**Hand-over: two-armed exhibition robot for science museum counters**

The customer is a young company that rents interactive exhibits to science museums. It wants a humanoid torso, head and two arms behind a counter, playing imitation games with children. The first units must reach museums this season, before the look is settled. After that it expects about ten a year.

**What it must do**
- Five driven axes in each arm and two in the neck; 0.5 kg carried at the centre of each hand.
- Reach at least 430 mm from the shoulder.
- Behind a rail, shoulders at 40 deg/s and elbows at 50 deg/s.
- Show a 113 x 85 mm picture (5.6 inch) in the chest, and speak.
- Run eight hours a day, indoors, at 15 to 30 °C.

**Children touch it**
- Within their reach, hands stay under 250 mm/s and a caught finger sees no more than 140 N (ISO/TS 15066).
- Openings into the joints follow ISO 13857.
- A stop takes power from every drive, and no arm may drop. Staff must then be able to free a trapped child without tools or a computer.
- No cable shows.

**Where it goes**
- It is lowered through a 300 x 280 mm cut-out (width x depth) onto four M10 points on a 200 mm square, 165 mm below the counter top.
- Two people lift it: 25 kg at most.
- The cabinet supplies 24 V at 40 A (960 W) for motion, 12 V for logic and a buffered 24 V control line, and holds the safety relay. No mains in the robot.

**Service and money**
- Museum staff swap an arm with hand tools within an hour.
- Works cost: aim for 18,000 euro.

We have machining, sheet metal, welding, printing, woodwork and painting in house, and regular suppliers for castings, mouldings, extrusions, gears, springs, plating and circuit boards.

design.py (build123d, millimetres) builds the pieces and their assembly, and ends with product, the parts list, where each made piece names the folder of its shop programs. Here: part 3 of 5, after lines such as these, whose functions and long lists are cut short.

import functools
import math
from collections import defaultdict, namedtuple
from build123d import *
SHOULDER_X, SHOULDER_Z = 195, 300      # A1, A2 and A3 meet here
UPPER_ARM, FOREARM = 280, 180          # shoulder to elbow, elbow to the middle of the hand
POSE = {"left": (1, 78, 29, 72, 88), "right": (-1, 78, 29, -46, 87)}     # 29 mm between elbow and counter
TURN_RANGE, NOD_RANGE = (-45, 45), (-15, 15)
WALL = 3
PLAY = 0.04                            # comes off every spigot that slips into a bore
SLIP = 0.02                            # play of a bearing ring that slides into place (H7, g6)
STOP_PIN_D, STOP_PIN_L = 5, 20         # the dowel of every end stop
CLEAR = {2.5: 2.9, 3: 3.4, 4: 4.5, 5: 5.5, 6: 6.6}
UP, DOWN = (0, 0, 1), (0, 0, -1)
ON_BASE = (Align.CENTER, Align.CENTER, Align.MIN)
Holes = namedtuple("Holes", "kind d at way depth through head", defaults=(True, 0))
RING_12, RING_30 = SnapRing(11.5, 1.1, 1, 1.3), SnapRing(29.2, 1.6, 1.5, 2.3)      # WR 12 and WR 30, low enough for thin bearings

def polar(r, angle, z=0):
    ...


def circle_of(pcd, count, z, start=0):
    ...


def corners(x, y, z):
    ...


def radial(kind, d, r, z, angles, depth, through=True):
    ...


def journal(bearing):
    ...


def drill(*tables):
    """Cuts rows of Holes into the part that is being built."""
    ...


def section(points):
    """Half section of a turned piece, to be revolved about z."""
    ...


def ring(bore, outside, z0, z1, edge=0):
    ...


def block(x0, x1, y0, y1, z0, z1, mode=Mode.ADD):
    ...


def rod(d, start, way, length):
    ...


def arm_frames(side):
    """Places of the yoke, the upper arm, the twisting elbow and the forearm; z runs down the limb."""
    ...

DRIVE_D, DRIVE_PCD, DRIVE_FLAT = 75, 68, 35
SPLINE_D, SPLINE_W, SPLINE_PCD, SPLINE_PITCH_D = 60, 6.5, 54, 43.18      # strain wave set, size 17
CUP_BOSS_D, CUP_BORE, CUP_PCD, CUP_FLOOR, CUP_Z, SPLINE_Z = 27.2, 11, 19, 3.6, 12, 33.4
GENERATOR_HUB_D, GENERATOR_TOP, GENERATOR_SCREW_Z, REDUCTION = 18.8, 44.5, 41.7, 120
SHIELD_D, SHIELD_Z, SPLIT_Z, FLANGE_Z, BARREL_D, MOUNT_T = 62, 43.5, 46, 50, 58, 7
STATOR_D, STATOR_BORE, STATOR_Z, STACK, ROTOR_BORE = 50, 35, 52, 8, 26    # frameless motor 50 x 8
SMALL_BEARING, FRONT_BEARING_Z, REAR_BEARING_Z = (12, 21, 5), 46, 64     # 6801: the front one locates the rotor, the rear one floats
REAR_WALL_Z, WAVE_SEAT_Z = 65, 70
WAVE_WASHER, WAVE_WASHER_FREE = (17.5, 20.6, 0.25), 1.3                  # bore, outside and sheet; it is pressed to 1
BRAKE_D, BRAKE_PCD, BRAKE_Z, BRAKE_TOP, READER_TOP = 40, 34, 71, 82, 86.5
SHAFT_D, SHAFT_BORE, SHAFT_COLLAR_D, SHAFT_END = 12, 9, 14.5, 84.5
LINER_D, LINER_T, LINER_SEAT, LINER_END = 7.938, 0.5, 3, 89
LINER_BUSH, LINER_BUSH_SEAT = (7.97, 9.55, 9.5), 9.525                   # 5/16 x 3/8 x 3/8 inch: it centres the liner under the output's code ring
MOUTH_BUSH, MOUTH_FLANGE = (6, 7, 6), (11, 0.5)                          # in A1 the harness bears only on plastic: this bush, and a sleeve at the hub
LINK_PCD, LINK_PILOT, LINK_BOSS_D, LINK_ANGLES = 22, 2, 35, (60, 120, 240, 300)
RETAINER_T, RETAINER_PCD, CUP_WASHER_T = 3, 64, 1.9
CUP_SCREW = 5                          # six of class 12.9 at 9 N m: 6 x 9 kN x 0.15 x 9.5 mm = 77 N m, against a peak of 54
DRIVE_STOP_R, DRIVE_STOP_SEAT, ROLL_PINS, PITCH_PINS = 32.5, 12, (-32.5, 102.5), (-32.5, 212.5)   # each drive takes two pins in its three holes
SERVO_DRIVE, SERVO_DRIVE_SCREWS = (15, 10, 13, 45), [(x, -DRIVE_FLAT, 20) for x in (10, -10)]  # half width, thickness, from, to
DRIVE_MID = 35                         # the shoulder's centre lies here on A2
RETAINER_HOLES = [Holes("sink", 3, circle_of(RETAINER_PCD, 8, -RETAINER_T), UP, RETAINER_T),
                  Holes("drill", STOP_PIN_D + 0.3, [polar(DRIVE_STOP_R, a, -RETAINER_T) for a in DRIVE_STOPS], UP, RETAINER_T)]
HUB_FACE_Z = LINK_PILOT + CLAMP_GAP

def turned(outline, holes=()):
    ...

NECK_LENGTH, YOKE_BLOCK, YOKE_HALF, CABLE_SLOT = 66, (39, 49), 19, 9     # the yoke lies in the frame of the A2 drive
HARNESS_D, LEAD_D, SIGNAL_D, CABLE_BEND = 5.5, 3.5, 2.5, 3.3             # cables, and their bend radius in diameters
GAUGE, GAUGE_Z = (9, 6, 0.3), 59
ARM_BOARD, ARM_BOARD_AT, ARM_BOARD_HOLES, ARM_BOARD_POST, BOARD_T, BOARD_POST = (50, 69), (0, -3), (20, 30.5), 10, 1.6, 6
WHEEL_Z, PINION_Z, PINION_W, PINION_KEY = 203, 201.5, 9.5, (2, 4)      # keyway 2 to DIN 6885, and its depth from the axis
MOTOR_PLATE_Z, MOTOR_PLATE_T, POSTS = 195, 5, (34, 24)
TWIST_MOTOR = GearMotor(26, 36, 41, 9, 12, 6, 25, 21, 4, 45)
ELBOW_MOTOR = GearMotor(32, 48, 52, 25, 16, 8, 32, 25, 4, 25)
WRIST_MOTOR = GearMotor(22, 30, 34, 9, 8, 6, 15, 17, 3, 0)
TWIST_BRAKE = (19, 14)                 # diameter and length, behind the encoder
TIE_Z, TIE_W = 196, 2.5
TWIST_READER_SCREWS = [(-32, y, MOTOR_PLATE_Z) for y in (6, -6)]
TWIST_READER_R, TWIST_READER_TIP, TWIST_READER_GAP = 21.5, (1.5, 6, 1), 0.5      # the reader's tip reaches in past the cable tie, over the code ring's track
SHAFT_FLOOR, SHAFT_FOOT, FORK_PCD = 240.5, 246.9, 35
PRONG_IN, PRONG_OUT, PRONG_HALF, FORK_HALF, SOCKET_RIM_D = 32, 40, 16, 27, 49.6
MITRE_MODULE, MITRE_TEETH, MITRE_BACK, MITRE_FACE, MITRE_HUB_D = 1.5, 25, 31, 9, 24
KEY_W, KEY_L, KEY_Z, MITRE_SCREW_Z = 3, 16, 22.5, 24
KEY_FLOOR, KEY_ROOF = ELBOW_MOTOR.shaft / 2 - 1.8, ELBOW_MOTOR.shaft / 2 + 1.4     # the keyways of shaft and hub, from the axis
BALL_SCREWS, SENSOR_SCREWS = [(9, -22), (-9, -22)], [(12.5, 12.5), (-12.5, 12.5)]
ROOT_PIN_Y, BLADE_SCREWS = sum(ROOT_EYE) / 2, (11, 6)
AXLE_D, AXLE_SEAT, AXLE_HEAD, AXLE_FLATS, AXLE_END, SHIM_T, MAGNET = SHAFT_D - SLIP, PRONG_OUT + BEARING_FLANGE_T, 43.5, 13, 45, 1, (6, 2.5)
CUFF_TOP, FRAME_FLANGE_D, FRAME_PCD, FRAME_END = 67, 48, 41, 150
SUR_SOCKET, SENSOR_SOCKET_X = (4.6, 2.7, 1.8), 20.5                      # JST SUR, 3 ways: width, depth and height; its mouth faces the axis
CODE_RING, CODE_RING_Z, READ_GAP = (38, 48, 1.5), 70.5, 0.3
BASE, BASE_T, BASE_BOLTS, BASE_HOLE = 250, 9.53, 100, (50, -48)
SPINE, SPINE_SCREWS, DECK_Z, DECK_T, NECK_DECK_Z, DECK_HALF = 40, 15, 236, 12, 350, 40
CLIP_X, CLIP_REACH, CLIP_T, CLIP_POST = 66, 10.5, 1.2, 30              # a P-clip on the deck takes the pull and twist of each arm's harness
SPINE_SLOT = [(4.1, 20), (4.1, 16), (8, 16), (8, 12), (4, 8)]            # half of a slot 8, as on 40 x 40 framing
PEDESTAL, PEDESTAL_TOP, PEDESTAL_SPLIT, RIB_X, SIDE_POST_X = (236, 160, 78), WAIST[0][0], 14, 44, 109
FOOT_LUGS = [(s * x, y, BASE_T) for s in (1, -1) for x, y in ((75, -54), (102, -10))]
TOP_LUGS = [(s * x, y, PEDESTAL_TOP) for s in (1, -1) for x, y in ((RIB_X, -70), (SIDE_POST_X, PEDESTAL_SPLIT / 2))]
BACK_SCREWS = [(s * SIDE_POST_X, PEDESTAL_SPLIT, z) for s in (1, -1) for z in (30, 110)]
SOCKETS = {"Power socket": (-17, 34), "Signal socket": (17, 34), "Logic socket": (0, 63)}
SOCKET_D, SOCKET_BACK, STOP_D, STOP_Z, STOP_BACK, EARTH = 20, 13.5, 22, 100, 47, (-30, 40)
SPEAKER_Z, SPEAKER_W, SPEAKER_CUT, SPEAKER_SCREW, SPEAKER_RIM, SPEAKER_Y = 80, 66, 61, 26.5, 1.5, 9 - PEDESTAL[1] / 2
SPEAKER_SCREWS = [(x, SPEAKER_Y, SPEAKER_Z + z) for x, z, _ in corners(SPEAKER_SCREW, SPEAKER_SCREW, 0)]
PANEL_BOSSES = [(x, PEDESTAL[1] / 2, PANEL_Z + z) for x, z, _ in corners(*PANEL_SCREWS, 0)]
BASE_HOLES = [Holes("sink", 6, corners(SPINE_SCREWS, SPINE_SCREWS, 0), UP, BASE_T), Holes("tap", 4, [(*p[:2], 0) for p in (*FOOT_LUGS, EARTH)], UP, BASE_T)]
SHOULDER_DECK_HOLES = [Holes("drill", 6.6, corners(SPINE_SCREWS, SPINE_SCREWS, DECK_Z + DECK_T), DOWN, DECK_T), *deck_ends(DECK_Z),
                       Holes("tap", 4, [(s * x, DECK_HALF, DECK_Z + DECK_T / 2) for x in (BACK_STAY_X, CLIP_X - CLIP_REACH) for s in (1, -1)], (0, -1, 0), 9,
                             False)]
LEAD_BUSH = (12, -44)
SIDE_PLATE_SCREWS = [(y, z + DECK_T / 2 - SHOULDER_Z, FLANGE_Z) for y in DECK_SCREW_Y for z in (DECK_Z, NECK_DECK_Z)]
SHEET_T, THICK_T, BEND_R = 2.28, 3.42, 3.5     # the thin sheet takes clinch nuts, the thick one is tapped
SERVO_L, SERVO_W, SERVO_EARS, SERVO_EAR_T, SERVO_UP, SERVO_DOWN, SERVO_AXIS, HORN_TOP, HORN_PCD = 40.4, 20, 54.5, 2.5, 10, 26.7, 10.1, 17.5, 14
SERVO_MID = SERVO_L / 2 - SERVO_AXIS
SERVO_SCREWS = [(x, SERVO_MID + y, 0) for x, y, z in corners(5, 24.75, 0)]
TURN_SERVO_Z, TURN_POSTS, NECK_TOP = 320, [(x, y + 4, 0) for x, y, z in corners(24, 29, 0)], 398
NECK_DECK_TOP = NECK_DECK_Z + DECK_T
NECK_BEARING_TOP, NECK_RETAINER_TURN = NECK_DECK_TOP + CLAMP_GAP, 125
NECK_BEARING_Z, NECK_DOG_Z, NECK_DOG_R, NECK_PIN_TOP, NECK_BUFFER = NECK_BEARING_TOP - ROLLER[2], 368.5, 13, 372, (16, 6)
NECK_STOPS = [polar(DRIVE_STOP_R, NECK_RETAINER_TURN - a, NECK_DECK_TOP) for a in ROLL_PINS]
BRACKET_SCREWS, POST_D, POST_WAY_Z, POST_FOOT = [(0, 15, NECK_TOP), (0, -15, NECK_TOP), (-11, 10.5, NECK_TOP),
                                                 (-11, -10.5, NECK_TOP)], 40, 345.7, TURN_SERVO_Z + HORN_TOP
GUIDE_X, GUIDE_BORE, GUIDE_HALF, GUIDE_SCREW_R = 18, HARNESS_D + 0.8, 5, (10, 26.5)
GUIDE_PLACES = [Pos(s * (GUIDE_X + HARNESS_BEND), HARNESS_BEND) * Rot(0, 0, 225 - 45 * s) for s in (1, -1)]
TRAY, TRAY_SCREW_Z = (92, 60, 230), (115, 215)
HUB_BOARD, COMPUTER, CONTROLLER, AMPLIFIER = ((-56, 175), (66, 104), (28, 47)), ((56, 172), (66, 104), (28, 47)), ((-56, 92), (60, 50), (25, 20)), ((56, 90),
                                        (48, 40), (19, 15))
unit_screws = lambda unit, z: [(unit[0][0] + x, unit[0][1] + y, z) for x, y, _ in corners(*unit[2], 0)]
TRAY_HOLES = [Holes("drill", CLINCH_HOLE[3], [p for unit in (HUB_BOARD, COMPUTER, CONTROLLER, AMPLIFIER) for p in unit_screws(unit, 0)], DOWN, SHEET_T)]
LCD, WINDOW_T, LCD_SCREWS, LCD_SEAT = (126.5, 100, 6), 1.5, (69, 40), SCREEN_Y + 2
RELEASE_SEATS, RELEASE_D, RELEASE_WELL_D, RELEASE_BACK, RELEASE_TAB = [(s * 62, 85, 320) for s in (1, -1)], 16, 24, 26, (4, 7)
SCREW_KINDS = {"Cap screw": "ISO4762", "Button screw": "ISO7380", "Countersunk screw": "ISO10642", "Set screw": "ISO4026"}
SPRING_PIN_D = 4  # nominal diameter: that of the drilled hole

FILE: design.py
def make_circular_spline():
    top = SPLINE_Z + SPLINE_W
    return turned([(SPLINE_PITCH_D + 0.1, SPLINE_Z), (SPLINE_D, SPLINE_Z, 0.6), (SPLINE_D, top, 0.6), (SPLINE_PITCH_D + 0.1, top)],
                  [Holes("drill", 3.5, circle_of(SPLINE_PCD, 12, top), DOWN, SPLINE_W)])


def make_flexspline():
    d, top, floor = SPLINE_PITCH_D - 0.3, SPLINE_Z + SPLINE_W, CUP_Z + CUP_FLOOR
    return turned([(CUP_BORE, CUP_Z), (CUP_BOSS_D, CUP_Z), (CUP_BOSS_D, CUP_Z + 0.3), (d - 0.5, CUP_Z + 0.3, 1.8), (d - 0.5, SPLINE_Z - 0.5), (d, SPLINE_Z),
                   (d, top), (d - 1.6, top), (d - 1.6, CUP_Z + 0.8, 1.5), (CUP_BOSS_D, CUP_Z + 0.8), (CUP_BOSS_D, floor), (CUP_BORE, floor)],
                  [Holes("drill", CLEAR[CUP_SCREW], circle_of(CUP_PCD, 6, CUP_Z, 30), UP, CUP_FLOOR)])


def make_wave_generator():
    top = SPLINE_Z + SPLINE_W - 0.3
    return turned([(SHAFT_D, SPLINE_Z), (41, SPLINE_Z, 0.4), (41, top), (38, top), (38, top - 2), (33, top - 2), (33, top), (GENERATOR_HUB_D, top),
                   (GENERATOR_HUB_D, GENERATOR_TOP), (SHAFT_D, GENERATOR_TOP)], radial("tap", 3, GENERATOR_HUB_D / 2, GENERATOR_SCREW_Z, (0, 90), 4))


def make_stator():
    z0, z1, out, bore = STATOR_Z, STATOR_Z + STACK, STATOR_D - 3.2, STATOR_BORE + 2.6
    return turned([(STATOR_BORE, z0), (bore, z0), (bore, z0 - 4, 1.2), (out, z0 - 4, 1.2), (out, z0), (STATOR_D, z0), (STATOR_D, z1), (out, z1),
                   (out, z1 + 4, 1.2), (bore, z1 + 4, 1.2), (bore, z1), (STATOR_BORE, z1)])


def make_brake_body():
    z = BRAKE_Z
    return turned([(19, z), (BRAKE_D, z), (BRAKE_D, BRAKE_TOP, 0.5), (16, BRAKE_TOP), (16, z + 3.5), (30, z + 3.5), (30, z + 1.5), (19, z + 1.5)],
                  [Holes("drill", 3.2, circle_of(BRAKE_PCD, 3, z, 90), UP, BRAKE_TOP - z)])


def make_brake_disc():
    z = BRAKE_Z
    return turned([(SHAFT_D, z + 0.5), (15, z + 0.5), (15, z + 1.6), (29, z + 1.6), (29, z + 3.4), (15, z + 3.4), (15, z + 7), (SHAFT_D, z + 7)])


def make_encoder_reader():
    with BuildPart() as reader:
        revolve(ring(9.5, BRAKE_D, READER_TOP - 1.5, READER_TOP), Axis.Z)
        add([rod(5.5, p, UP, READER_TOP - 1.5 - BRAKE_TOP) for p in circle_of(BRAKE_PCD, 3, BRAKE_TOP, 90)])
        block(-5, 5, -18, -13, READER_TOP, READER_TOP + 2)  # plug
        drill(Holes("drill", 3.2, circle_of(BRAKE_PCD, 3, BRAKE_TOP, 90), UP, READER_TOP - BRAKE_TOP))
    return reader.part


def make_servo_drive():
    half, thick, z0, z1 = SERVO_DRIVE
    with BuildPart() as drive:
        block(-half, half, -DRIVE_FLAT, -DRIVE_FLAT - thick, z0, z1)
        block(-half - 2, half + 2, -DRIVE_FLAT - 2, -DRIVE_FLAT - thick + 1, DRIVE_MID - 6, DRIVE_MID + 6)  # keyed spring-cage plugs: bus in and out
        drill(Holes("drill", 3.2, SERVO_DRIVE_SCREWS, (0, -1, 0), thick))
    return drive.part


WRIST_SOCKETS = (7, 4.5)                # both on the wrist motor's tail face the frame's open end: the sensor's across from the axis, and the arm's height


def make_gear_motor(m):
    """Its front face lies on z = 0, and its body runs down."""
    a, b, c = -m.gear, -m.gear - m.can, -m.gear - m.can - m.tail
    with BuildPart() as motor:
        revolve(section([(0, c), (m.d - 3, c, 0.6), (m.d - 3, b), (m.d - 1, b), (m.d - 1, a), (m.d, a), (m.d, 0, 0.3), (m.pilot - PLAY, 0), (m.pilot - PLAY, 2),
                         (m.shaft + 0.1, 2), (m.shaft + 0.1, -8), (0, -8)]), Axis.Z)
        if m is TWIST_MOTOR:
            add(rod(TWIST_BRAKE[0], (0, 0, c), DOWN, TWIST_BRAKE[1]))
        if m is WRIST_MOTOR:
            (wide, deep, high), x = SUR_SOCKET, WRIST_SOCKETS[0]
            block(-2, 2, -4.5, 4.5, c, c - WRIST_SOCKETS[1])
            block(x - high / 2, x + high / 2, -wide / 2, wide / 2, c, c - deep)
        drill(Holes("drill", 3, circle_of(m.pcd, m.count, 0, m.start), DOWN, 7))
    return motor.part


def make_motor_output(m):
    with BuildPart() as shaft:
        revolve(section([(0, -7.9), (m.shaft, -7.9), (m.shaft, m.reach, 0.4), (0, m.reach)]), Axis.Z)
        if m is TWIST_MOTOR:
            block(0, PINION_KEY[1] - 0.2, -PINION_KEY[0] / 2, PINION_KEY[0] / 2, 7, 15)
        elif m is WRIST_MOTOR:
            block(0.5 - m.shaft / 2, -m.shaft, -4, 4, 4, m.reach, Mode.SUBTRACT)
        else:
            with BuildSketch(Plane.YZ.offset(KEY_FLOOR)):
                with Locations((0, UPPER_ARM - SHAFT_FLOOR - KEY_Z)):
                    SlotOverall(KEY_L, KEY_W, rotation=90)
            extrude(amount=KEY_W, mode=Mode.SUBTRACT)
    return shaft.part


def make_parallel_key():
    with BuildPart() as key:
        with BuildSketch():
            SlotOverall(KEY_L, KEY_W)
        extrude(amount=KEY_W)
        chamfer(key.edges().filter_by(Plane.XY), 0.2)
    return key.part


def make_mitre_gear(bore, keyed=False):
    """The apex of its cones is the origin; a tooth points along +x."""
    r, m, c = MITRE_MODULE * MITRE_TEETH / 2, MITRE_MODULE, math.sqrt(0.5)
    toe, hub = 1 - MITRE_FACE * c / r, MITRE_HUB_D - (0 if keyed else SLIP)
    spot = lambda rise, across, f=1: (f * (r + rise * c), f * across, f * (r - rise * c))
    flank = [(-1.4 * m, 1.0 * m), (0, 0.74 * m), (m, 0.33 * m)]

    def outline(f):
        sides = [[spot(h, s * w, f) for h, w in flank] for s in (1, -1)]
        return Wire([Edge.make_three_point_arc(*sides[0]), Edge.make_line(sides[0][2], sides[1][2]), Edge.make_three_point_arc(*sides[1][::-1]),
                     Edge.make_line(sides[1][0], sides[0][0])])

    x, _, z = spot(-1.25 * m, 0)
    with BuildPart() as gear:
        revolve(section([(bore, toe * z), (2 * toe * x, toe * z), (2 * x, z), (2 * x - 2, z + 1), (hub, z + 1), (hub, MITRE_BACK - 1, 0.4),
                         (SHAFT_COLLAR_D, MITRE_BACK - 1), (SHAFT_COLLAR_D, MITRE_BACK), (bore, MITRE_BACK)]), Axis.Z)
        with PolarLocations(0, MITRE_TEETH):
            add(Solid.make_loft([outline(0.995), outline(toe + 0.005)], ruled=True))
        if keyed:
            block(-KEY_W / 2, KEY_W / 2, 0, KEY_ROOF, 0, MITRE_BACK, Mode.SUBTRACT)
            drill(*radial("tap", 4, hub / 2, MITRE_SCREW_Z, [90], hub / 2 - bore / 2))
        else:
            drill(*radial("drill", SPRING_PIN_D, hub / 2, ROOT_PIN_Y, [0], hub))
    return gear.part


def make_twist_reader():
    with BuildPart() as reader:
        block(-37, -21.5, -10, 10, MOTOR_PLATE_Z - 4, MOTOR_PLATE_Z)
        block(-23.5, -21.5, -3, 3, MOTOR_PLATE_Z, PINION_Z - 1)
        with Locations((-TWIST_READER_R, 0, PINION_Z - TWIST_READER_GAP - TWIST_READER_TIP[2])):
            Box(*TWIST_READER_TIP, align=ON_BASE)
        drill(Holes("drill", 3.2, TWIST_READER_SCREWS, DOWN, 4))
    return reader.part


ELBOW_SOCKET = (-17, 2.5)               # mouth of the elbow sensor's socket: across, and above the prong


def make_elbow_sensor():
    room = AXLE_HEAD + 1 - PRONG_OUT
    with BuildPart() as sensor:
        block(-PRONG_HALF, PRONG_HALF, 9.2, PRONG_HALF, 0, 2)
        revolve(section([(0, 0), (28, 0), (28, room + 4, 0.8), (0, room + 4)]), Axis.Z)
        block(ELBOW_SOCKET[0], -13, -3, 3, ELBOW_SOCKET[1] - 2, ELBOW_SOCKET[1] + 2)
        add(rod(24, (0, 0, 0), UP, room), mode=Mode.SUBTRACT)
        drill(Holes("drill", 3.2, [(x, y, 0) for x, y in SENSOR_SCREWS], UP, 2))
    return sensor.part


def make_wrist_sensor():
    """Lies on the frame's flange between two screws, under the whole width of the code ring."""
    top, (wide, deep, high) = CODE_RING_Z - READ_GAP, SUR_SOCKET
    with BuildPart() as sensor:
        revolve(ring(32.1, CODE_RING[1], CUFF_TOP + 2, top), Axis.Z)
        block(0, CODE_RING[1], -9, 9, CUFF_TOP, top, Mode.INTERSECT)
        block(SENSOR_SOCKET_X, SENSOR_SOCKET_X + deep, -wide / 2, wide / 2, CUFF_TOP + 2 - high, CUFF_TOP + 2)
    return sensor.part


def make_strain_gauge():
    with BuildPart() as gauge:
        Box(*GAUGE, align=ON_BASE)
    return gauge.part


def make_servo_case():
    with BuildPart() as case:
        block(-SERVO_W / 2, SERVO_W / 2, -SERVO_AXIS, SERVO_L - SERVO_AXIS, -SERVO_DOWN, SERVO_UP)
        fillet(case.edges().filter_by(Axis.Z), 1.5)
        block(-9, 9, SERVO_MID - SERVO_EARS / 2, SERVO_MID + SERVO_EARS / 2, 0, SERVO_EAR_T)
        add(rod(13, (0, 0, SERVO_UP), UP, 1.6))
        drill(Holes("drill", 6, [(0, 0, SERVO_UP + 1.6)], DOWN, 6), Holes("drill", 3.4, SERVO_SCREWS, UP, SERVO_EAR_T))
    return case.part


def make_servo_horn():
    return turned([(0, 5.7), (5.9, 5.7), (5.9, 11.8), (9, 11.8), (9, HORN_TOP - 4), (20, HORN_TOP - 4), (20, HORN_TOP, 0.3), (0, HORN_TOP)],
                  [Holes("tap", 3, circle_of(HORN_PCD, 4, HORN_TOP, 45), DOWN, 4)])


def make_unit(unit, height):
    """A cased electronic unit with a flange at each end."""
    (width, length), (x, y) = unit[1:]
    with BuildPart() as case:
        block(-width / 2, width / 2, -length / 2, length / 2, 0, 2)
        block(-width / 2, width / 2, 4 - y, y - 4, 2, height)
        drill(Holes("drill", 3.4, corners(x, y, 0), UP, 2))
    return case.part


def make_screen():
    with BuildPart() as screen:
        Box(*LCD, align=ON_BASE)
        block(-46, 46, -29, 29, LCD[2], LCD[2] + 9)  # its driver board
    return screen.part


def make_slot_nut():
    with BuildPart() as nut:
        block(-7.5, 7.5, -8, 8, 0, 3.8)
        block(-3.9, 3.9, -8, 8, -3, 0)
        drill(Holes("tap", 5, [(0, 0, -3)], UP, 6.8))
    return nut.part


def make_socket():
    """Its flange lies behind the panel, on z = 0."""
    return turned([(0, -SOCKET_BACK), (13, -SOCKET_BACK), (13, -8.5), (SOCKET_D, -8.5), (SOCKET_D, -2.5), (24, -2.5), (24, 0), (SOCKET_D, 0),
                   (SOCKET_D, 13, 0.5), (17, 13), (17, 1), (0, 1)])


def make_panel_nut(d, flats, thick):
    with BuildPart() as nut:
        with BuildSketch():
            RegularPolygon(flats / 2, 6, major_radius=False)
            Circle(d / 2, mode=Mode.SUBTRACT)
        extrude(amount=thick)
    return nut.part


def make_release_button():
    """Its head lies on the panel, on z = 0."""
    with BuildPart() as button:
        revolve(section([(0, -RELEASE_BACK), (14, -RELEASE_BACK), (14, -15), (RELEASE_D, -15), (RELEASE_D, 0), (18, 0), (18, 2, 0.8), (12, 2), (12, 2.3),
                         (0, 2.3)]), Axis.Z)
        for x in (RELEASE_TAB[0], 0, -RELEASE_TAB[0]):
            block(x - 0.25, x + 0.25, -1.4, 1.4, -RELEASE_BACK - RELEASE_TAB[1], -RELEASE_BACK)
    return button.part


def make_stop_button():
    return turned([(0, -19), (20, -19), (20, -13), (STOP_D, -13), (STOP_D, 0), (29.5, 0), (29.5, 11), (20, 11), (20, 20), (40, 20), (40, 35, 3), (0, 39)])


def make_stop_contacts():
    with BuildPart() as contacts:
        block(-10, 10, -19, 19, -STOP_BACK, -19)
    return contacts.part


def make_cable_bush():
    d = LEAD_BUSH[0] - 0.1
    with BuildPart() as bush:
        revolve(section([(10.6, -2), (d - 0.3, -2), (d + 0.8, 0), (d, 0), (d, MOUNT_T), (14, MOUNT_T), (14, MOUNT_T + 1), (10.6, MOUNT_T + 1, 0.4)]), Axis.Z)
        with PolarLocations(0, 4):  # slits between its barbed fingers
            with Locations((0, 0, -2)):
                Box(16, 1.2, MOUNT_T + 1, align=ON_BASE, mode=Mode.SUBTRACT)
    return bush.part


def make_mouth_bush():
    (bore, outside, length), (flange, thick) = MOUTH_BUSH, MOUTH_FLANGE
    return turned([(bore, thick - length), (outside, thick - length, 0.3), (outside, 0), (flange, 0), (flange, thick), (bore + 2 * thick, thick),
                   ("arc", thick), (bore, 0)])


def make_cable_clip(screw=4, width=10):
    """The harness runs along y."""
    r, half = HARNESS_D / 2, width / 2
    with BuildPart() as clip:
        add(rod(HARNESS_D + 2 * CLIP_T, (0, -half, r + CLIP_T), (0, 1, 0), width))
        block(0, CLIP_REACH + half, -half, half, 0, 2 * CLIP_T)
        add(rod(HARNESS_D, (0, -half, r + CLIP_T), (0, 1, 0), width), mode=Mode.SUBTRACT)
        drill(Holes("drill", screw + 0.4, [(CLIP_REACH, 0, 0)], UP, 2 * CLIP_T))
    return clip.part


def make_cable_tie():
    """Drawn round the elbow's gearbox and three leads."""
    gearbox = ELBOW_MOTOR.d / 2
    with BuildPart() as tie:
        with BuildSketch():
            for grow, mode in ((1, Mode.ADD), (0, Mode.SUBTRACT)):
                r, over = gearbox + grow, gearbox + LEAD_D + 0.1 + grow
                with BuildLine():
                    ThreePointArc(polar(r, 244), polar(r, 0), polar(r, 116))
                    Line(polar(r, 116), polar(over, 153))
                    ThreePointArc(polar(over, 153), polar(over, 180), polar(over, 207))
                    Line(polar(over, 207), polar(r, 244))
                make_face(mode=mode)
        extrude(amount=TIE_W)
        block(gearbox + 0.5, gearbox + 4, -2.5, 2.5, -1.1, TIE_W + 1.1)
    return tie.part


def make_earth_terminal():
    with BuildPart() as terminal:
        add(rod(8.5, (0, 0, 0), UP, 0.8))
        block(0, 9, -2, 2, 0, 0.8)
        add(rod(4.9, (7.8, 0, 2.5), (1, 0, 0), 10.5))
        drill(Holes("drill", 4.3, [(0, 0, 0)], UP, 0.8))
    return terminal.part


def make_speaker():
    with BuildPart() as speaker:
        with BuildSketch():
            RectangleRounded(SPEAKER_W, SPEAKER_W, 5)
        extrude(amount=SPEAKER_RIM)
        revolve(section([(0, 1), (SPEAKER_CUT, 1), (SPEAKER_CUT, 4), (45, SPEAKER_RIM + 19), (45, SPEAKER_RIM + 33), (0, SPEAKER_RIM + 33)]), Axis.Z)
        revolve(section([(0, 0), (56, 0), (20, 10), (0, 10)]), Axis.Z, mode=Mode.SUBTRACT)
        drill(Holes("drill", 3.6, corners(SPEAKER_SCREW, SPEAKER_SCREW, 0), UP, SPEAKER_RIM))
    return speaker.part


# ---------------------------------------------------------------- where each copy sits, and the order in which it goes in
# Every screw of the arms, drives, frame and neck is set with medium thread locker, which also seals the hub's through holes.
# Glue between metals is retaining compound, on gears, code rings and brake discs a grade that a puller frees; on printed pieces, inserts and sleeves it is epoxy.
PLACES, BODIES, JOINS, ORDER = defaultdict(list), defaultdict(list), [], []
JOINTS, COUPLES, DRIVES, TOOLS, CABLES, SCREWS = [], [], [], [], [], {}

WORLD, X, Y, Z = Location(), Vector(1, 0, 0), Vector(0, 1, 0), Vector(0, 0, 1)


def point(frame, p):
    return [round(v, 4) for v in (frame * Pos(p)).position]


def direction(frame, way):
    return [round(v, 6) for v in (frame * Pos(Vector(way).normalized())).position - frame.position]


def facing(p, way, x=None):
    return Plane(p, z_dir=way, x_dir=x).location


class Bench:
    """A run of assembly steps, in the coordinates of one frame."""

    def __init__(self, frame, body, steps=None):
        self.frame, self.body, self.steps = frame, body, [] if steps is None else steps

    def at(self, frame, body=None):
        return Bench(frame, body or self.body, self.steps)

    def copy(self, piece, place=WORLD, body=None):
        PLACES[piece].append(self.frame * place)
        BODIES[body or self.body].append(name := f"{piece}-{len(PLACES[piece])}")
        return name

    def tie(self, piece, place, other):
        self.steps.append({"put": [name := self.copy(piece, place)], "in_place": "tied"})
        JOINS.append([name, other, "tie"])

    def step(self, names, way, travel):
        self.steps.append({"put": names, "from": direction(self.frame, way), "travel": travel} if self.steps else {"put": names})

    def path(self, names, *moves):
        """moves: (way, travel), from the place outward."""
        self.steps.append({"put": names, "path": [[round(travel * v, 4) for v in direction(self.frame, way)] for way, travel in moves]})

    def put(self, piece, way=Z, travel=30, place=WORLD, body=None, **joins):
        name = self.copy(piece, place, body)
        self.step([name], way, travel)
        JOINS.extend([name, other, kind] for kind, other in joins.items())
        return name

    def many(self, piece, points, way, travel=20, **joins):
        names = [self.copy(piece, facing(p, way)) for p in points]
        self.step(names, way, travel)
        JOINS.extend([name, other, kind] for name in names for kind, other in joins.items())
        return names

    def screws(self, kind, d, length, points, way):
        """way: the side that the heads are on."""
        SCREWS[piece := f"{kind} M{d}x{length}"] = f"{SCREW_KINDS[kind]} M{d}x{length}"
        return self.many(piece, points, way, length + 3)

    def round_screws(self, kind, d, length, r, heights, angles):
        for a in angles:
            self.screws(kind, d, length, [polar(r, a, z) for z in heights], polar(1, a))

    def unit(self, pieces, way, travel, place=WORLD):
        """The fixed and the moving part of one bought unit, as (piece, body)."""
        names = [self.copy(piece, place, body) for piece, body in pieces]
        self.step(names, way, travel)
        return names

    def bearing(self, name, place, inner, outer, way, travel=20):
        return self.unit([(f"{name} inner ring", inner), (f"{name} outer ring", outer)], way, travel, place)

    def fit(self, name, bench, way, travel):
        """Puts in what was built on another bench."""
        self.steps.append({"group": name, "steps": bench.steps})
        self.steps.append({"put": ["@" + name], "from": direction(self.frame, way), "travel": travel} if len(self.steps) > 1 else {"put": ["@" + name]})


def press(*pairs):
    JOINS.extend([a, b, "press"] for a, b in pairs)


def hinge(name, on, moves, frame, axis=Z, span=None, now=0):
    JOINTS.append({"name": name, "type": "hinge", "on": on, "moves": moves, "at": point(frame, (0, 0, 0)), "axis": direction(frame, axis),
                   **({"range": [v - now for v in span]} if span else {})})


def drive(joint, by, rated, peak, speed, brake=False):
    DRIVES.append({"joint": joint, "by": by, "rated": rated, "peak": peak, "speed": speed, "brake": brake})


def cable(d, *runs, finish="black rubber"):
    """Each run is a bench and the corners of the way on it; (None, run) is a free bow across a joint."""
    spots = [(run[0] and run[0].body, Vector(point(bench.frame, p))) for run in runs for bench, *points in [run if run[0] else run[1]] for p in points]
    ways = [(q[1] - p[1]).normalized() for p, q in zip(spots, spots[1:])]
    stations = [(*spots[0], ways[0])]
    for (body, p), before, after in zip(spots[1:], ways, ways[1:]):
        lead = CABLE_BEND * d * math.tan(math.radians(before.get_angle(after)) / 2)
        stations += [] if not body else [(body, p - before * lead, before),
                                         (body, p + after * lead, after)] if lead > 1 else [(body, p, (before + after).normalized())]
    stations.append((*spots[-1], ways[-1]))
    CABLES.append({"d": d, "finish": finish, "through": [[body, [round(v, 2) for v in p], [round(v, 4) for v in way]] for body, p, way in stations]})


def shoulder_drive(joint, frame, fixed, moving, hub_frame, sense, pins):
    """Builds one A1 or A2 drive; sense: +1 if the joint turns about the drive's +z. Gives the bench, the hub, its liner and the motor housing."""
    rotor, bench = f"{joint} rotor", Bench(frame, fixed)
    out = bench.at(hub_frame, moving)
    housing = bench.put("Gear housing")
    inner, outer = bench.bearing("Crossed roller", WORLD, moving, fixed, -Z)
    bench.put("Bearing retainer", -Z)
    bench.screws("Countersunk screw", 3, 8, RETAINER_HOLES[0].at, -Z)
    bench.many("Dowel 5x20", [polar(DRIVE_STOP_R, a, DRIVE_STOP_SEAT) for a in pins], -Z, press=housing)
    hub = out.put("Output hub", Z, 50)
    flexspline = out.put("Flexspline", Z, 40)
    out.put("Cup washer", Z, 35, Pos(0, 0, CUP_Z + CUP_FLOOR))
    out.screws("Cap screw", CUP_SCREW, 12, circle_of(CUP_PCD, 6, CUP_Z + CUP_FLOOR + CUP_WASHER_T, 30), Z)
    bench.put("Circular spline", Z, 20)
    bench.screws("Cap screw", 3, 12, circle_of(SPLINE_PCD, 12, SPLINE_Z + SPLINE_W), Z)
    liner = out.put("Cable liner", Z, 50, Pos(0, 0, LINER_SEAT), glue=hub)

    motor = Bench(frame, fixed)
    spin = motor.at(frame, rotor)
    case = motor.put("Motor housing")
    motor.put("Wave washer", -Z, 30, Pos(0, 0, WAVE_SEAT_Z - WAVE_WASHER_FREE))
    stator = motor.put("Motor stator", -Z, 25, glue=case)
    core = Bench(frame, rotor)
    shaft = core.put("Rotor shaft")
    magnets = core.put("Motor rotor", -Z, 30, Pos(0, 0, STATOR_Z), glue=shaft)
    core.put("Liner bush", Z, 12, Pos(0, 0, SHAFT_END - LINER_BUSH[2]), press=shaft)
    rear = core.bearing("Rotor bearing", Pos(0, 0, REAR_BEARING_Z), rotor, fixed, Z, 25)
    lid = Bench(frame, fixed)
    shield = lid.put("Motor shield")
    front = lid.bearing("Rotor bearing", Pos(0, 0, FRONT_BEARING_Z), rotor, fixed, Z)
    core.fit(f"{joint} motor shield", lid, -Z, 25)  # pressed on by the inner ring; both rings and the generator are wetted with retaining compound
    core.put("Generator spacer", -Z, 20, Pos(0, 0, GENERATOR_TOP))
    generator = core.put("Wave generator", -Z, 15, press=shaft)
    core.round_screws("Set screw", 3, 3, journal(SMALL_BEARING) / 2 + 3, [GENERATOR_SCREW_Z], (0, 90))
    motor.fit(f"{joint} rotor shaft", core, -Z, 45)
    _, disc = motor.unit([("Brake body", fixed), ("Brake disc", rotor)], Z, 20)
    spin.put("Motor encoder ring", Z, 10, Pos(0, 0, BRAKE_TOP + 0.6), glue=shaft)
    motor.put("Encoder reader", Z, 10)
    motor.screws("Button screw", 3, 20, circle_of(BRAKE_PCD, 3, READER_TOP, 90), Z)
    bench.fit(f"{joint} motor", motor, Z, 60)
    out.put("Output encoder ring", Z, 10, Pos(0, 0, READER_TOP + 0.5), glue=liner)
    bench.put("Servo drive", -Y, 10)
    bench.screws("Button screw", 3, 16, [(x, y - SERVO_DRIVE[1], z) for x, y, z in SERVO_DRIVE_SCREWS], -Y)
    press((inner, hub), (outer, housing), (rear[0], shaft), (front[0], shaft), (front[1], shield), (shield, case), (shield, housing))
    JOINS.append([disc, shaft, "glue"])
    hinge(rotor, fixed, rotor, frame, sense * Z)
    COUPLES.append({"follows": rotor, "drive": joint, "ratio": -REDUCTION, "between": [generator, flexspline], "unit": True})
    drive(joint, [stator, magnets], 20, 54, 45, True)  # 0.25 N m x 120 x 0.7 = 21; the reducer sets the peak; the brake holds 38
    return bench, hub, liner, case


def build_torso(line):
    stand = Bench(WORLD, "torso")
    stand.put("Base plate")
    stand.put("Spine")
    stand.screws("Countersunk screw", 6, 20, BASE_HOLES[0].at, -Z)
    stand.put("Earth terminal", Z, 10, Pos(*EARTH, BASE_T))  # the paint is masked under it
    stand.screws("Button screw", 4, 8, [(*EARTH, BASE_T + 0.8)], Z)
    line.fit("stand", stand, Z, 10)

    skirt = Bench(WORLD, "torso")
    pedestal = skirt.put("Pedestal")
    skirt.many("Insert M4", TOP_LUGS, Z, glue=pedestal)
    skirt.many("Insert M4", BACK_SCREWS, Y, glue=pedestal)
    skirt.many("Insert M3", SPEAKER_SCREWS, Y, glue=pedestal)
    skirt.put("Speaker", Y, 190, facing((0, SPEAKER_Y, SPEAKER_Z), Y, X))
    skirt.screws("Button screw", 3, 6, [(x, y + SPEAKER_RIM, z) for x, y, z in SPEAKER_SCREWS], Y)
    line.fit("pedestal", skirt, Z, 240)
    line.screws("Cap screw", 4, 12, [(x, y, z + 5) for x, y, z in FOOT_LUGS], Z)

    rack = Bench(TRAY_FRAME, "torso")
    tray = rack.put("Board tray")
    rack.many("Clinch nut M3", TRAY_HOLES[0].at, Z, 5, press=tray)
    rear = rack.at(TRAY_FRAME * Pos(0, 0, -SHEET_T))
    rear.many("Spacer 6", unit_screws(HUB_BOARD, 0), -Z)
    rear.put("Hub board", -Z, 10, facing((*HUB_BOARD[0], -BOARD_POST), -Z, -X))
    rear.screws("Button screw", 3, 12, unit_screws(HUB_BOARD, -BOARD_POST - BOARD_T), -Z)
    for name, unit in (("Computer", COMPUTER), ("Motion controller", CONTROLLER), ("Amplifier", AMPLIFIER)):
        rear.put(name, -Z, 10, facing((*unit[0], 0), -Z, -X))
        rear.screws("Button screw", 3, 6, unit_screws(unit, -2), -Z)
    for z in TRAY_SCREW_Z:
        line.put("Slot nut", Z, 100, facing((0, SPINE_SLOT[1][1], z), -Y, X))
    line.fit("tray", rack, Z, 190)
    line.screws("Button screw", 5, 10, [(0, SPINE / 2 + SHEET_T, z) for z in TRAY_SCREW_Z], Y)
    panel, back = Bench(WORLD, "torso"), PEDESTAL[1] / 2
    panel.put("Service panel", place=facing((0, back, 0), -Y, X))
    for name, (x, z) in SOCKETS.items():
        panel.put(name, -Y, 20, facing((x, back, z), Y))
    panel.many("Socket nut", [(x, back + SHEET_T, z) for x, z in SOCKETS.values()], Y)
    stop = facing((0, back + SHEET_T, STOP_Z), Y, X)
    panel.put("Stop button", Y, 25, stop)
    panel.put("Stop button ring", -Y, 25, facing((0, back, STOP_Z), -Y))
    panel.put("Stop contacts", -Y, 10, stop)
    hatch = Bench(WORLD, "torso")
    hatch.many("Insert M4", PANEL_BOSSES, Y, glue=hatch.put("Pedestal back"))
    hatch.fit("service panel", panel, Y, 55)
    hatch.screws("Button screw", 4, 8, [(x, y + SHEET_T, z) for x, y, z in PANEL_BOSSES], Y)
    line.put("Waist", Z, 110)
    line.screws("Button screw", 4, 8, [(x, y, z + WALL) for x, y, z in TOP_LUGS], Z)
    line.fit("pedestal back", hatch, Y, 115)
    line.screws("Cap screw", 4, 10, [(x, y + 4, z) for x, y, z in BACK_SCREWS], Y)

    line.put("Shoulder deck")
    line.screws("Cap screw", 6, 25, SHOULDER_DECK_HOLES[0].at, Z)
    for s in (1, -1):
        clip = line.at(facing((s * CLIP_X, DECK_HALF + CLIP_POST, DECK_Z + DECK_T / 2), Y, -s * X))
        clip.many("Spacer 30", [(CLIP_REACH, 0, -CLIP_POST)], Z)
        clip.put("Cable clip", Z, 10)
        clip.screws("Cap screw", 4, 40, [(CLIP_REACH, 0, 2 * CLIP_T)], Z)
    neck = Bench(WORLD, "torso")
    deck_copy = neck.put("Neck deck")
    inner, outer = neck.bearing("Crossed roller", Pos(0, 0, NECK_BEARING_Z), "neck", "torso", Z)
    lid = neck.at(facing((0, 0, NECK_BEARING_TOP), -Z, polar(1, NECK_RETAINER_TURN)))
    lid.put("Bearing retainer", -Z)
    lid.screws("Countersunk screw", 3, 8, RETAINER_HOLES[0].at, -Z)
    for x, y, _ in NECK_STOPS:
        pin = neck.put("Dowel 5x20", Z, 20, Pos(x, y, NECK_PIN_TOP - STOP_PIN_L), press=deck_copy)
        neck.put("Neck buffer", Z, 10, Pos(x, y, NECK_BEARING_TOP + RETAINER_T), glue=pin)
    column = Bench(WORLD, "neck")
    post = column.put("Neck post")
    column.many("Dowel 5x20", [(0, NECK_DOG_R, NECK_DOG_Z)], Y, press=post)
    neck.fit("neck post", column, Z, 35)
    neck.put("Snap ring 30", -Z, 20, Pos(0, 0, NECK_BEARING_Z - RING_30.thick), "neck", snap=post)
    neck.put("Cable sleeve", -Y, 10, facing((0, -8.5, POST_WAY_Z), -Y), "neck", glue=post)
    press((inner, post), (outer, deck_copy))
    mount = Bench(Pos(0, 0, TURN_SERVO_Z), "torso")
    mount.put("Servo plate")
    servo = mount.unit([("Bus servo", "torso"), ("Servo horn", "neck")], Z, 35)
    mount.screws("Button screw", 3, 6, [(x, y, SERVO_EAR_T) for x, y, z in SERVO_SCREWS], Z)
    for place in GUIDE_PLACES:
        guide = mount.at(Pos(0, 0, SHOULDER_Z) * place)
        guide.put("Harness guide", -Z, 30)
        guide.screws("Cap screw", 3, 25, [polar(r, 45, -GUIDE_HALF) for r in GUIDE_SCREW_R], -Z)
    neck.many("Spacer 30", [(x, y, NECK_DECK_Z) for x, y, z in TURN_POSTS], -Z)
    neck.fit("turn servo", mount, -Z, 30)
    neck.screws("Cap screw", 4, 40, [(x, y, TURN_SERVO_Z - THICK_T) for x, y, z in TURN_POSTS], -Z)
    neck.at(WORLD, "neck").screws("Cap screw", 3, 8, circle_of(HORN_PCD, 4, POST_FOOT + 4.5, 45), Z)
    for side, (sign, *_) in POSE.items():
        first, neck_frame = line.at(pitch_frame(sign)), roll_frame(side) * YOKE_NECK
        bench, hub, liner, _ = shoulder_drive(f"{side} shoulder pitch", first.frame, "torso", f"{side} yoke", neck_frame, sign, PITCH_PINS)
        plate = bench.put("Side plate", Z, 45)
        bench.put("Cable bush", Z, 10, Pos(0, LEAD_BUSH[1], FLANGE_Z), snap=plate)
        bench.screws("Cap screw", 3, 20, FLANGE_SCREWS, Z)
        out = bench.at(neck_frame, f"{side} yoke")
        out.put("Mouth bush", Z, 10, Pos(0, 0, LINER_END), press=liner)
        out.put("Cable sleeve", -Z, 15, Pos(0, 0, HUB_FACE_Z), glue=hub)
        out.put("Dowel 4x12", -Z, 15, Pos(-LINK_PCD / 2, 0, -4), press=hub)
        first.fit(f"{side} shoulder pitch drive", bench, -Z, 50)
        first.screws("Cap screw", 5, 16, [p for p in SIDE_PLATE_SCREWS if p[1] < 0], -Z)
    line.fit("neck deck", neck, Z, 80)  # with the chest off, an arm comes away with its side plate by four screws, a clip, a guide and its plugs
    for sign in (1, -1):
        line.at(pitch_frame(sign)).screws("Cap screw", 5, 16, [p for p in SIDE_PLATE_SCREWS if p[1] > 0], -Z)
    hinge("head turn", "torso", "neck", Pos(0, 0, NECK_DECK_TOP), Z, TURN_RANGE)
    drive("head turn", servo, 1.5, 2.5, 60)  # the servo's own limit sets the peak
    return post


TRAY_FRAME, YOKE_NECK = facing((0, SPINE / 2, 0), -Y, X), facing((-NECK_LENGTH, 0, DRIVE_MID), -X, -Y)
FLANGE_SCREWS = circle_of(DRIVE_PCD, 6, FLANGE_Z + MOUNT_T)


def roll_frame(side):
    return arm_frames(side)[0] * facing((0, -DRIVE_MID, 0), Y, X)


def pitch_frame(sign):
    return facing((sign * (SHOULDER_X - NECK_LENGTH), 0, SHOULDER_Z), -sign * X, -sign * Y)


def loop_clip(bench, hole, angle):
    """Screws a P-clip to a hole, its tab pointing at the angle. Gives the clip's bench."""
    clip = bench.at(bench.frame * Pos(hole.at[0]) * Rot(0, 0, angle) * Pos(-CLIP_REACH, 0, 0))
    clip.put("Loop clip", Z, 10)
    clip.screws("Button screw", hole.d, 8, [(CLIP_REACH, 0, 2 * CLIP_T)], Z)
    return clip
